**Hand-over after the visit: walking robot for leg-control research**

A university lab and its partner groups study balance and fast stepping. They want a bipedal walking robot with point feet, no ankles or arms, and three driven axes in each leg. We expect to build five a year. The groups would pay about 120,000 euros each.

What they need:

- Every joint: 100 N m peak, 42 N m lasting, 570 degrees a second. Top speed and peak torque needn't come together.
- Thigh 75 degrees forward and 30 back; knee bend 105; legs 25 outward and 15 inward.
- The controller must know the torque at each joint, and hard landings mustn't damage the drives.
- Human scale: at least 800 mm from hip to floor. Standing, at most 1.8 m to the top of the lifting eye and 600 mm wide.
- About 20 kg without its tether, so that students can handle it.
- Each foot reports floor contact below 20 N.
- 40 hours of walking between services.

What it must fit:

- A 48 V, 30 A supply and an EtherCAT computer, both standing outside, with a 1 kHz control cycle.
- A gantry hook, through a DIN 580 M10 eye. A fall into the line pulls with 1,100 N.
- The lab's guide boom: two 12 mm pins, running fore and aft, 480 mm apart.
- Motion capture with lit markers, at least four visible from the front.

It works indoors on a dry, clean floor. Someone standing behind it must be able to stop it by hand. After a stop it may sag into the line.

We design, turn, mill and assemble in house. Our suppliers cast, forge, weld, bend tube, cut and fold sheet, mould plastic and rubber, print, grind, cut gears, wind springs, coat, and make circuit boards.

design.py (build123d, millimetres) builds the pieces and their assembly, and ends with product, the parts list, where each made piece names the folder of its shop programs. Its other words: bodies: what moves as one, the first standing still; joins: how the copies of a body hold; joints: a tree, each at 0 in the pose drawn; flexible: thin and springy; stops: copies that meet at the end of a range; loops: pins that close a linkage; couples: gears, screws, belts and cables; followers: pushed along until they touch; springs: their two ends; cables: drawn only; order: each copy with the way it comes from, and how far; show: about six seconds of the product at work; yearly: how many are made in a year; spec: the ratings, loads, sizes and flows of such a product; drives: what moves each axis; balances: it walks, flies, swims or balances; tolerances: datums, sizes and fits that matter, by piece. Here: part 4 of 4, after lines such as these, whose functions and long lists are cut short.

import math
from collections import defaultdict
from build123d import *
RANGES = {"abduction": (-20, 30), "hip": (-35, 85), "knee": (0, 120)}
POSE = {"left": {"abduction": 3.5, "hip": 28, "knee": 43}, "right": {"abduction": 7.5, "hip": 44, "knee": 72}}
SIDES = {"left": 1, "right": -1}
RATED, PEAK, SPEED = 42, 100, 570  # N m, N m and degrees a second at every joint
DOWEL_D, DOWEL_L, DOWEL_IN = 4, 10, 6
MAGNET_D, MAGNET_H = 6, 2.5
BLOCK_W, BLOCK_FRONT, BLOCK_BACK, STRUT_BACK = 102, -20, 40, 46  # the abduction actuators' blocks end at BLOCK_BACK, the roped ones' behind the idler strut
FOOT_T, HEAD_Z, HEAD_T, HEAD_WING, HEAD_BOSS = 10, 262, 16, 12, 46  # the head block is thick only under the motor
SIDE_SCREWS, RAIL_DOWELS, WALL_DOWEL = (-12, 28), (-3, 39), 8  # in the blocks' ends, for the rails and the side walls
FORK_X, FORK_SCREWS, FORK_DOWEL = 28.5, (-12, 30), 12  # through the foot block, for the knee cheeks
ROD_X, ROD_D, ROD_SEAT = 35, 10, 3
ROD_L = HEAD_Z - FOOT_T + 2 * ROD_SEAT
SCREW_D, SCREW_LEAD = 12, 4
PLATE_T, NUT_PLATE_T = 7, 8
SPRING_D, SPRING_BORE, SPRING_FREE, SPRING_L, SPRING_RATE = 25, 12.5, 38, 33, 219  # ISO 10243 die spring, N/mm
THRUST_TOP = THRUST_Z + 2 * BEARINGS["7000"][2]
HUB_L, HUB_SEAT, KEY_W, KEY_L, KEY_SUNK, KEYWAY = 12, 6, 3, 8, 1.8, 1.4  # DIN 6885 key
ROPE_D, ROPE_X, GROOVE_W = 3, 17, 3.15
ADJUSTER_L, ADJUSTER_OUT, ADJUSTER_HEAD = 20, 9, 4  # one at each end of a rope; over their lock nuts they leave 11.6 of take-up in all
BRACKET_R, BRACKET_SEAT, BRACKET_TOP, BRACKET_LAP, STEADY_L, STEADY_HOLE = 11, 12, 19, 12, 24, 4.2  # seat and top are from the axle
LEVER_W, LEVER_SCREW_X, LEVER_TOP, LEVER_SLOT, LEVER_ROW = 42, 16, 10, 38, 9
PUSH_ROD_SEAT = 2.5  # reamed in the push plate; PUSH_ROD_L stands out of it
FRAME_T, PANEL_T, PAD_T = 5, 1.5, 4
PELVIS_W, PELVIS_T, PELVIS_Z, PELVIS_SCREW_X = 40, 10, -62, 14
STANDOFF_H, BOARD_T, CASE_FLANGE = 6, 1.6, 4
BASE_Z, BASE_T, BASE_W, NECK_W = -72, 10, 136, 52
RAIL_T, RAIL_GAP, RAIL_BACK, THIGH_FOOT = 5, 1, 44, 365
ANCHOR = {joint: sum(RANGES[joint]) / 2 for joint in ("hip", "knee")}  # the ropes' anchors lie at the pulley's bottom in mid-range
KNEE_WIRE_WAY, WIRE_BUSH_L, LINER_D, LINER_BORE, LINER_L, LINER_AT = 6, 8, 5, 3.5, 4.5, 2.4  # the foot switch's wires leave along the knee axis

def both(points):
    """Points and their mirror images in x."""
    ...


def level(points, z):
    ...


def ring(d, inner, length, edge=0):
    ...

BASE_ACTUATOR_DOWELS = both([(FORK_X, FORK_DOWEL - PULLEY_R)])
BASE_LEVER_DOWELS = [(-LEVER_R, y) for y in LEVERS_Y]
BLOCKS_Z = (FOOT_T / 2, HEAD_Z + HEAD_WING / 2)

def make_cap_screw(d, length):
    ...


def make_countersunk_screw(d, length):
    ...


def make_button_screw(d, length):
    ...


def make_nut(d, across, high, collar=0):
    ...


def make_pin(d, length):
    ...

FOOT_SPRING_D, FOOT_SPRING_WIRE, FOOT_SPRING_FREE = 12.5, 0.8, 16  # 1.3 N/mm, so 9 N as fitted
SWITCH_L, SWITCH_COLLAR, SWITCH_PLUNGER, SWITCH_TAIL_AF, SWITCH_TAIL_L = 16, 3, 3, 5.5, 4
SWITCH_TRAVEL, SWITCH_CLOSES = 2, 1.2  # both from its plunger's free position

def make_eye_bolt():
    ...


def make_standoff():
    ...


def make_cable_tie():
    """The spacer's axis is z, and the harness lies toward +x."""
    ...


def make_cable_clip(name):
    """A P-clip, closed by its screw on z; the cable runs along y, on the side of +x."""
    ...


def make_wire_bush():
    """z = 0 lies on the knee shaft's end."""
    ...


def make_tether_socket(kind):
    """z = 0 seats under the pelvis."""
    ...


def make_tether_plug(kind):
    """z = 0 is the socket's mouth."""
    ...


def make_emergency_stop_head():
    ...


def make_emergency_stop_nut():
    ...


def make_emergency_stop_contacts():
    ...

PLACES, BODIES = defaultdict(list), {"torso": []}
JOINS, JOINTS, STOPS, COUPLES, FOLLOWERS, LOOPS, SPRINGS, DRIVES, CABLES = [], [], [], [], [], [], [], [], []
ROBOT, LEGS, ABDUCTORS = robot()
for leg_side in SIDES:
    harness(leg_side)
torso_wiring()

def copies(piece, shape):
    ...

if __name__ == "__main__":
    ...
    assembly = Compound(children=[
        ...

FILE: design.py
        *copies("Stop button head", make_emergency_stop_head()),  # Stop button head
        *copies("Stop button nut", make_emergency_stop_nut()),  # Stop button nut
        *copies("Stop button contacts", make_emergency_stop_contacts()),  # Stop button contacts
        *copies("Power socket", make_tether_socket("Power")),  # Power socket
        *copies("Power plug", make_tether_plug("Power")),  # Power plug
        *copies("Data socket", make_tether_socket("Data")),  # Data socket
        *copies("Data plug", make_tether_plug("Data")),  # Data plug
        *copies("Eye bolt", make_eye_bolt()),  # Eye bolt
        *copies("Standoff", make_standoff()),  # Standoff
        *copies("Cable tie", make_cable_tie()),  # Cable tie
        *copies("Lead clip", make_cable_clip("Lead clip")),  # Lead clip
        *copies("Twin clip", make_cable_clip("Twin clip")),  # Twin clip
        *copies("Loom clip", make_cable_clip("Loom clip")),  # Loom clip
        *copies("Wire bush", make_wire_bush()),  # Wire bush
        *copies("Wire liner", ring(LINER_D + 0.1, LINER_BORE, LINER_L)),  # Wire liner
        *copies("Dowel", make_pin(DOWEL_D, DOWEL_L)),  # Dowel
        *copies("Screw M3x6 with thread lock", make_cap_screw(3, 6)),  # Screw M3x6 with thread lock
        *copies("Screw M3x8 with nylon patch", make_cap_screw(3, 8)),  # Screw M3x8 with nylon patch
        *copies("Screw M3x10 with thread lock", make_cap_screw(3, 10)),  # Screw M3x10 with thread lock
        *copies("Screw M4x10 with thread lock", make_cap_screw(4, 10)),  # Screw M4x10 with thread lock
        *copies("Screw M4x16 with thread lock", make_cap_screw(4, 16)),  # Screw M4x16 with thread lock
        *copies("Screw M5x12 with thread lock", make_cap_screw(5, 12)),  # Screw M5x12 with thread lock
        *copies("Screw M5x16 with thread lock", make_cap_screw(5, 16)),  # Screw M5x16 with thread lock
        *copies("Screw M5x20 with thread lock", make_cap_screw(5, 20)),  # Screw M5x20 with thread lock
        *copies("Countersunk screw M4x12 with thread lock", make_countersunk_screw(4, 12)),  # Countersunk screw M4x12 with thread lock
        *copies("Countersunk screw M4x20 with thread lock", make_countersunk_screw(4, 20)),  # Countersunk screw M4x20 with thread lock
        *copies("Countersunk screw M5x12 with thread lock", make_countersunk_screw(5, 12)),  # Countersunk screw M5x12 with thread lock
        *copies("Countersunk screw M5x16 with thread lock", make_countersunk_screw(5, 16)),  # Countersunk screw M5x16 with thread lock
        *copies("Button screw M3x6", make_button_screw(3, 6)),  # Button screw M3x6
        *copies("Button screw M5x12 with thread lock", make_button_screw(5, 12)),  # Button screw M5x12 with thread lock
        *copies("Lock nut M6", make_nut(6, 10, 5.2, 1.8)),  # Lock nut M6
        *copies("Thin nut M6", make_nut(6, 10, 3)),  # Thin nut M6
        *copies("Thin nut M8", make_nut(8, 13, 4)),  # Thin nut M8
        *copies("Thin nut M8 with thread lock", make_nut(8, 13, 4)),  # Thin nut M8 with thread lock
        *copies("Thin nut M10x1 with thread lock", make_nut(10, 16, 5)),  # Thin nut M10x1 with thread lock
    ])


def made(folder, material, finish):
    return {"folder": folder, "material": material, "finish": finish}


def bought(name, material, finish, grams, *threads):
    return {"bought": name, "material": material, "finish": finish, "grams": grams, **({"threads": list(threads)} if threads else {})}


def male(d, pitch, start, end):
    return {"male": True, "d": d, "pitch": pitch, "from": [0, 0, start], "to": [0, 0, end]}


def female(d, pitch, start, end):
    return {**male(d, pitch, start, end), "male": False}


def stance(left, right):
    return {f"{side} {axis}": angle - POSE[side][axis] for side, angles in zip(SIDES, (left, right)) for axis, angle in zip(RANGES, angles)}


def located(datum, holes, *others, zone=0.016):
    """A piece that seats on the face at datum, and whose first two holes set it to the next."""
    return {"general": "ISO 2768-mK", "datums": [list(p) for p in (datum, *holes)], "features": [{"at": list(hole), "size": "H7", "position": zone} for hole in (*holes, *others)]}


def slotted(datum, slot, hole):
    """A rail that is set by a dowel hole and by the flanks of a slot."""
    flanks = [[slot[0], slot[1] + s * DOWEL_D / 2, slot[2]] for s in (1, -1)]
    features = [{"at": list(hole), "size": "H7", "position": 0.04}, *({"at": flank, "place": 0.025} for flank in flanks)]
    return {"general": "ISO 2768-mK", "datums": [list(datum), list(hole), flanks[0]], "features": features}


AL7075, AL6061, BUSH = "aluminium 7075-T6", "aluminium 6061-T6", "filled pa6 with solid lubricant"
CLEAR_ANODISED, RED_ANODISED = "anodised aluminium", "#a8182a anodised aluminium"
MOTOR = "frameless torque motor 70 x 10, bore 40, 0.75 N m, 2.1 N m peak, 48 V, 11.5 A, 7000 rpm"
BALL_SCREW = f"ground ball screw and nut {SCREW_D} x {SCREW_LEAD}, thread 248 long, 8.8 kN"
MALE_END, FEMALE_END = "rod end M8, male, right-hand, bore 8, 10 kN", "female rod end M8, right-hand, bore 8, 10 kN"
SWIVEL = "spherical plain bearing GE12C, 12 x 22 x 10, PTFE lined, 11.4 kN, tilts 10 degrees"
THRUST = "sealed angular contact ball bearing 7000A, 10 x 26 x 8, 30 degrees, 5.35 kN"
SWITCH = f"miniature plunger switch M8 with hexagon tail, 24 V 0.1 A, {SWITCH_TRAVEL} mm travel, closes after {SWITCH_CLOSES} mm"
SENSOR = "linear potentiometer, 20 mm travel, 5 kohm, M8 nose"
STOP = "emergency stop button 16 mm, 30 mm head, twist release, 2 NC"

product = {
    "name": "Point-foot biped walking robot",
    "yearly": 5,
    "pieces": {
        "Front frame": made("front_frame", AL7075, CLEAR_ANODISED),
        "Rear frame": made("rear_frame", AL7075, CLEAR_ANODISED),
        "Front panel": made("front_panel", "ABS", "black plastic"),
        "Rear panel": made("rear_panel", "ABS", "black plastic"),
        "Top pad": made("top_pad", "foam", "light grey foam"),
        "Side pad": made("side_pad", "foam", "light grey foam"),
        "Bottom pad": made("bottom_pad", "foam", "light grey foam"),
        "Wire port": made("wire_port", "PA12", "light grey plastic"),
        "Marker stand": made("marker_stand", "PA12", "black plastic"),
        "Top bridge": made("top_bridge", AL6061, CLEAR_ANODISED),
        "Pelvis": made("pelvis", AL6061, CLEAR_ANODISED),
        "Side wall": made("side_wall", AL6061, CLEAR_ANODISED),
        "Shoulder spacer": made("shoulder_spacer", AL6061, CLEAR_ANODISED),
        "Lifting bracket": made("lifting_bracket", AL6061, CLEAR_ANODISED),
        "Boom bracket": made("boom_bracket", AL6061, CLEAR_ANODISED),
        "Driver board": made("driver_board", "FR4", "green"),
        "Power board": made("power_board", "FR4", "green"),
        "Torso trunnion": made("torso_trunnion", AL7075, CLEAR_ANODISED),
        "Foot block": made("foot_block", AL7075, RED_ANODISED),
        "Head block": made("head_block", AL7075, CLEAR_ANODISED),
        "Abduction foot block": made("abduction_foot_block", AL7075, RED_ANODISED),
        "Abduction head block": made("abduction_head_block", AL7075, CLEAR_ANODISED),
        "Tie rod": made("tie_rod", AL7075, CLEAR_ANODISED),
        "Carriage plate": made("carriage_plate", AL7075, CLEAR_ANODISED),
        "Push plate": made("push_plate", AL7075, CLEAR_ANODISED),
        "Nut plate": made("nut_plate", AL7075, CLEAR_ANODISED),
        "Lower stop collar": made("lower_stop_collar", AL6061, CLEAR_ANODISED),
        "Upper stop collar": made("upper_stop_collar", AL6061, CLEAR_ANODISED),
        "Motor housing": made("motor_housing", AL6061, CLEAR_ANODISED),
        "Motor cover": made("motor_cover", AL6061, CLEAR_ANODISED),
        "Rotor hub": made("rotor_hub", AL7075, CLEAR_ANODISED),
        "Magnet cup": made("magnet_cup", AL6061, CLEAR_ANODISED),
        "Idler strut": made("idler_strut", AL7075, CLEAR_ANODISED),
        "Idler bracket": made("idler_bracket", AL7075, CLEAR_ANODISED),
        "Idler sheave": made("idler_sheave", AL7075, CLEAR_ANODISED),
        "Stop sleeve": made("stop_sleeve", "acetal (POM)", "black plastic"),
        "Buffer ring": made("buffer_ring", "rubber NBR", "black rubber"),
        "Push rod": made("push_rod", "stainless steel 303", "stainless steel"),
        "Push rod buffer": made("push_rod_buffer", "rubber NBR", "black rubber"),
        "Crosshead": made("crosshead", AL7075, CLEAR_ANODISED),
        "Lever fork": made("lever_fork", AL7075, CLEAR_ANODISED),
        "Left yoke base": made("left_yoke_base", AL7075, CLEAR_ANODISED),
        "Right yoke base": made("right_yoke_base", AL7075, CLEAR_ANODISED),
        "Front gable": made("front_gable", AL7075, CLEAR_ANODISED),
        "Rear gable": made("rear_gable", AL7075, CLEAR_ANODISED),
        "Bearing cap": made("bearing_cap", "ABS", "black plastic"),
        "Hip cheek": made("hip_cheek", AL7075, CLEAR_ANODISED),
        "Hip trunnion": made("hip_trunnion", AL7075, CLEAR_ANODISED),
        "Hip rail": made("hip_rail", AL7075, CLEAR_ANODISED),
        "Left thigh rail": made("left_thigh_rail", AL7075, CLEAR_ANODISED),
        "Right thigh rail": made("right_thigh_rail", AL7075, CLEAR_ANODISED),
        "Hip drum": made("hip_drum", AL7075, RED_ANODISED),
        "Left knee cheek": made("left_knee_cheek", AL7075, CLEAR_ANODISED),
        "Right knee cheek": made("right_knee_cheek", AL7075, CLEAR_ANODISED),
        "Knee brace": made("knee_brace", AL6061, RED_ANODISED),
        "Knee hub": made("knee_hub", AL7075, CLEAR_ANODISED),
        "Knee pulley": made("knee_pulley", AL7075, CLEAR_ANODISED),
        "Knee shaft": made("knee_shaft", AL7075, CLEAR_ANODISED),
        "Foot": made("foot", AL6061, CLEAR_ANODISED),
        "Foot plunger": made("foot_plunger", AL6061, CLEAR_ANODISED),
        "Foot tip": made("foot_tip", "rubber NR", "black rubber"),
        "Motor stator": bought(MOTOR, "laminated steel and potted copper", "copper", 195),
        "Motor rotor": bought(MOTOR, "steel ring with neodymium magnets", "nickel", 72),
        "Ball screw": bought(BALL_SCREW, "bearing steel", "bright steel", 220, male(10, 1, THRUST_TOP + HUB_L - 1, THRUST_TOP + HUB_L + 7)),
        "Ball nut": bought(BALL_SCREW, "bearing steel", "bright steel", 135),
        "Guide rod": bought(f"hard-anodised aluminium linear shaft {ROD_D} h8 x {ROD_L} +-0.05, both ends tapped M5", "aluminium 6061-T6", "#8a8a8c anodised aluminium", 54, female(5, 0.8, 0, 14), female(5, 0.8, ROD_L, ROD_L - 14)),
        "Die spring": bought(f"die spring ISO 10243 {SPRING_D} x {SPRING_FREE}, heavy load, {SPRING_RATE} N/mm, free length {SPRING_FREE}", "spring steel", "grey steel", 55),
        "Carriage bush": bought("flanged plain bush 10 x 12 x 15, flange 18, plastic", BUSH, "dark grey plastic", 1),
        "Nut plate bush": bought("plain bush 10 x 12 x 20, plastic", BUSH, "dark grey plastic", 1),
        "Push rod bush": bought("flanged plain bush 8 x 10 x 10, flange 15, plastic", BUSH, "dark grey plastic", 0.6),
        "Key": bought("square-ended parallel key DIN6885 B 3 x 3 x 8, steel C45", "steel C45", "bright steel", 0.55),
        "Bearing 6904 inner ring": bought("sealed ball bearing 6904-2RS, 20 x 37 x 9, 6.4 kN", "bearing steel", "bright steel", 12),
        "Bearing 6904 outer ring": bought("sealed ball bearing 6904-2RS, 20 x 37 x 9, 6.4 kN", "bearing steel", "blackened steel", 25),
        "Bearing 6902 inner ring": {"bought": "BEARING 6902"},
        "Bearing 6902 outer ring": {"bought": "BEARING 6902"},
        "Bearing 7000 inner ring": bought(THRUST, "bearing steel", "bright steel", 6),
        "Bearing 7000 outer ring": bought(THRUST, "bearing steel", "bright steel", 13),
        "Bearing 688 inner ring": {"bought": "BEARING 688"},
        "Bearing 688 outer ring": {"bought": "BEARING 688"},
        "Bearing GE12 inner ring": bought(SWIVEL, "bearing steel", "chrome", 9),
        "Bearing GE12 outer ring": bought(SWIVEL, "steel", "bright steel", 8),
        "Thrust shim": bought("shim ring 18 x 25 x 0.5, steel, DIN 988", "steel", "bright steel", 0.9),
        "Hip shim": bought("shim ring 20 x 25 x 0.5, steel", "steel", "bright steel", 0.7),
        "Knee shim": bought("shim ring 15 x 19 x 0.5, steel", "steel", "bright steel", 0.4),
        "Needle bearing": bought("drawn cup needle bearing HK1010, 10 x 14 x 10", "bearing steel", "bright steel", 4.1),
        "Idler axle": bought("hardened dowel pin 10 m6 x 40, steel, ISO 8734", "hardened steel, 60 HRC", "ground steel", 24.7),
        "Steady pin": {"bought": f"ISO2338 {DOWEL_D}x{STEADY_L}"},
        "Rope adjuster": bought("hollow adjusting screw M6 x 20 with swaged stop, for 3 mm wire rope", "stainless steel", "stainless steel", 4.8, male(6, 1, ADJUSTER_OUT, ADJUSTER_OUT - ADJUSTER_L)),
        "Rope anchor": bought("cross-drilled swage nipple 6 x 9 for 3 mm wire rope", "stainless steel", "stainless steel", 1.7),
        "Male rod end": bought(MALE_END, "zinc steel", "zinc steel", 21.7, male(8, 1.25, -42, -17)),
        "Male rod end ball": bought(MALE_END, "bearing steel", "chrome", 10.3),
        "Female rod end": bought(FEMALE_END, "zinc steel", "zinc steel", 32.7, female(8, 1.25, -36, -20)),
        "Female rod end ball": bought(FEMALE_END, "bearing steel", "chrome", 10.3),
        "Shoulder screw": bought("shoulder screw 8 x 30, M6, ISO 7379, 12.9", "alloy steel 12.9", "blackened steel", 19, male(6, 1, 0, -11)),
        "Shank tube": bought("roll-wrapped carbon fibre tube 25 x 21, cut to length", "carbon fibre", "black plastic", 82),
        "Grommet": {**bought("rubber grommet for a 9 mm hole, 9 x 6, 2 mm panel", "rubber", "black rubber", 0.5), "flexible": True},
        "Encoder": bought("absolute magnetic on-axis encoder, 14 bit, SSI, 3.3 V, 36 mm", "PBT", "black plastic", 14),
        "Encoder magnet": bought(f"diametrically magnetised disc magnet {MAGNET_D} x {MAGNET_H}, N35H, for on-axis encoders", "sintered neodymium", "nickel", 0.53),
        "Spring sensor": bought(SENSOR, "stainless steel", "chrome", 20, male(8, 1.25, -22, 0)),
        "Spring sensor plunger": bought(SENSOR, "stainless steel", "chrome", 4, male(3, 0.5, -6, 0)),
        "Foot switch": bought(SWITCH, "stainless steel", "stainless steel", 5, male(8, 1.25, 0, SWITCH_L)),
        "Foot switch plunger": bought(SWITCH, "stainless steel", "stainless steel", 1),
        "Foot bush": bought("plain bush 14 x 16 x 8, plastic", BUSH, "dark grey plastic", 0.5),
        "Foot spring": bought(f"compression spring {FOOT_SPRING_WIRE} x {FOOT_SPRING_D}, 1.3 N/mm, free length {FOOT_SPRING_FREE}", "spring steel", "bright steel", 0.6),
        "Foot pin": {**bought("slotted spring pin ISO 8752 3 x 24, heavy duty, 6.32 kN", "spring steel", "blackened steel", 0.796), "flexible": True},
        "Inertial unit": bought("inertial measurement unit, 9 axes, 1 kHz, 5 V", "ABS", "dark grey plastic", 18),
        "Bus gateway": bought("EtherCAT to RS-485 gateway module, 48 V 3 W", "ABS", "black plastic", 40),
        "Brake resistor": bought("aluminium-housed braking resistor 3.3 ohm, 50 W, 300 J a pulse", "aluminium", "anodised aluminium", 35),
        "Thermal switch": bought("bimetal thermal cut-out, TO-220, normally closed, opens at 80 C, 48 V 1 A", "copper and PPS", "black plastic", 2),
        "Marker driver": bought("motion capture LED driver module, 5 V 1 W", "ABS", "black plastic", 15),
        "Marker": bought("motion capture LED marker, red", "PC", "#ff3040 plastic", 3),
        "Stop button": bought(STOP, "PA6", "black plastic", 5, male(16, 1, -9.5, -0.5)),
        "Stop button head": bought(STOP, "PA6", "red plastic", 6),
        "Stop button nut": bought(STOP, "PA6", "grey plastic", 1.5, female(16, 1, -5.9, -2)),
        "Stop button contacts": bought(STOP, "PA6", "grey plastic", 5),
        "Power socket": bought("keyed circular power connector, 2 poles, panel socket M20, 60 V 40 A", "brass", "nickel", 35, male(20, 1.5, 0, PELVIS_T + 2), male(18, 1, -14, -5)),
        "Power plug": bought("keyed circular power connector, 2 poles, cable plug, 60 V 40 A", "PA6", "black plastic", 35, female(18, 1, 0, 8)),
        "Data socket": bought("shielded circular hybrid connector, 4 Ethernet and 8 signal poles, panel socket M16, 60 V 2 A", "brass", "nickel", 20, male(16, 1.5, 0, PELVIS_T + 2), male(14, 1, -14, -5)),
        "Data plug": bought("shielded circular hybrid connector, 4 Ethernet and 8 signal poles, cable plug, 60 V 2 A", "PA6", "black plastic", 22, female(14, 1, 0, 8)),
        "Eye bolt": bought("eye bolt DIN580 M10, 230 kg, steel C15E", "forged steel C15E", "#a8182a paint", 93, male(10, 1.5, -17, 0)),
        "Standoff": bought("male-female hexagon standoff M3 x 6 + 5, 5.5 across flats, brass", "brass", "nickel", 1.3, male(3, 0.5, -FRAME_T, 0), female(3, 0.5, STANDOFF_H, 1)),
        "Cable tie": {**bought("cable tie 4.8 x 120, nylon, 220 N", "PA66", "black plastic", 0.7), "flexible": True},
        "Lead clip": bought("P-clip cable clamp, 3 mm, for M3, nylon", "PA66", "black plastic", 0.3),
        "Twin clip": bought("P-clip cable clamp, 5 mm, for M3, nylon", "PA66", "black plastic", 0.4),
        "Loom clip": bought("rubber-cushioned P-clip cable clamp, 11 mm, for M4, aluminium band", "aluminium with a rubber cushion", "black rubber", 2.5),
        "Wire bush": {**bought("rubber strain relief grommet for a 6 mm hole, grips 2.8 mm", "rubber", "black rubber", 0.4), "flexible": True},
        "Wire liner": bought(f"PTFE cable sleeve {LINER_D} x {LINER_BORE}, cut to length", "PTFE", "white plastic", 0.1),
        "Dowel": {"bought": "ISO2338 4x10"},
        "Screw M3x6 with thread lock": {"bought": "ISO4762 M3x6"},
        "Screw M3x8 with nylon patch": {"bought": "ISO4762 M3x8"},  # through plastic cases, which a liquid thread lock would crack
        "Screw M3x10 with thread lock": {"bought": "ISO4762 M3x10"},
        "Screw M4x10 with thread lock": {"bought": "ISO4762 M4x10"},
        "Screw M4x16 with thread lock": {"bought": "ISO4762 M4x16"},
        "Screw M5x12 with thread lock": {"bought": "ISO4762 M5x12"},
        "Screw M5x16 with thread lock": {"bought": "ISO4762 M5x16"},
        "Screw M5x20 with thread lock": {"bought": "ISO4762 M5x20"},
        "Countersunk screw M4x12 with thread lock": {"bought": "ISO10642 M4x12"},
        "Countersunk screw M4x20 with thread lock": {"bought": "ISO10642 M4x20"},
        "Countersunk screw M5x12 with thread lock": {"bought": "ISO10642 M5x12"},
        "Countersunk screw M5x16 with thread lock": {"bought": "ISO10642 M5x16"},
        "Button screw M3x6": {"bought": "ISO7380 M3x6", "finish": "blackened steel"},
        "Button screw M5x12 with thread lock": {"bought": "ISO7380 M5x12"},
        "Lock nut M6": {"bought": "ISO7040 M6"},
        "Thin nut M6": {"bought": "ISO4035 M6"},
        "Thin nut M8": {"bought": "ISO4035 M8"},
        "Thin nut M8 with thread lock": {"bought": "ISO4035 M8"},
        "Thin nut M10x1 with thread lock": {"bought": "ISO4035 M10x1"},
    },
    "bodies": BODIES,
    "joins": JOINS,
    "joints": JOINTS,
    "stops": STOPS,
    "loops": LOOPS,
    "couples": COUPLES,
    "followers": FOLLOWERS,
    "springs": SPRINGS,
    "drives": DRIVES,
    # Supply, all through the tether:
    #   48 V motor rail, 30 A: power socket > two wires of 4 mm2 > power board (30 A fuse, precharge, DC contactor, a 15 A fuse a branch) > six 6 mm leads
    #   of 1.5 mm2 > the driver boards, 11.5 A lasting and 28 A peak a phase. The outside supply takes the braking energy back; above 54 V, as with the
    #   contactor open, the power board's chopper puts it into the brake resistor, through a 7.5 A fuse.
    #   48 V logic rail, 1 A: data socket > power board (1 A fuse) > bus gateway > bus cable from driver to driver. From it the power board makes 5 V for the
    #   inertial unit and the marker driver > seven markers. The 12 V for its relays and its chopper comes through diodes from both rails, so the chopper
    #   works on when the data tether is lost. EtherCAT: data socket > bus gateway > drivers, inertial unit, marker driver.
    #   Each driver board makes 12 V and 3.3 V. It feeds its motor (6 mm lead, three cores of 1.5 mm2) and reads the motor's encoder,
    #   the joint's encoder and the spring sensor (3 mm leads); the knee drivers also read the foot switches (a pair of 1.4 mm wires each).
    #   The stop button's two contacts (four 1 mm wires) lie in series with those of the operator's hand-held stop, through the data tether. One loop
    #   drops the contactor, and also passes the brake resistor's thermal switch (a pair of 1.4 mm wires); the other inhibits the outside motor supply.
    #   Only the hand-held start button closes the contactor again.
    #   There are no brakes and no fans: without power the robot sinks into the rope on its eye bolt.
    "cables": CABLES,
    "order": ROBOT.steps,
    "balances": True,
    "show": [
        {"move": stance((2, 26, 43), (3, 52, 62)), "seconds": 0.6},
        {"move": stance((2, 8, 28), (2, 36, 40)), "seconds": 0.6},
        {"move": stance((4, 48, 92), (2, 26, 43)), "seconds": 0.7},
        {"move": stance((2, 36, 40), (2, 8, 28)), "seconds": 0.7},
        {"move": stance((-3, 28, 43), (26, 36, 62)), "seconds": 0.8},
        {"move": stance((26, 36, 62), (-3, 28, 43)), "seconds": 0.9},
        {"move": stance((2, 26, 43), (4, 80, 112)), "seconds": 0.9},
        {"move": stance(*[pose.values() for pose in POSE.values()]), "seconds": 0.8},
    ],
    "tolerances": {
        "Foot block": located((0, 32, 0), level(both([(FORK_X, FORK_DOWEL)]), FOOT_T / 2), *both([(BLOCK_W / 2 - DOWEL_IN / 2, y, BLOCKS_Z[0]) for y in RAIL_DOWELS]), zone=0.018),
        **{f"{side.capitalize()} thigh rail": slotted((0, -90, 0), *[(s * y, BLOCKS_Z[0] - THIGH_FOOT, RAIL_T / 2) for y in RAIL_DOWELS]) for side, s in SIDES.items()},
        **{f"{side.capitalize()} yoke base": located((0, -2, 0), level(BASE_ACTUATOR_DOWELS, -BASE_T / 2), *[(s * x, y, -BASE_T / 2) for x, y in BASE_LEVER_DOWELS], zone=0.02) for side, s in SIDES.items()},
        "Lever fork": located((0, BASE_Z, 0), [(0, BASE_Z + DOWEL_IN / 2, z) for z in (LEVER_ROW, -LEVER_ROW)]),
        "Push plate": located((0, 11.5, 0), level(both([(ROD_X, 0)]), PLATE_T / 2), *level(both([(ROPE_X, 0)]), PUSH_ROD_SEAT / 2), zone=0.02),
        "Abduction foot block": located((0, 32, FOOT_T), level(both([(ROD_X, 0)]), FOOT_T - ROD_SEAT / 2), *level(both([(ROPE_X, 0)]), FOOT_T / 2), zone=0.02),
    },
    "spec": {
        "grams": 20000,
        "volts": 48,
        "loads": [{"on": "Eye bolt-1", "newtons": 1100, "way": [0, 0, 1]}, *({"joint": drive["joint"], "newton_metres": PEAK} for drive in DRIVES)],  # a fall into the rope at 5 g, and the peak torques
    },
}
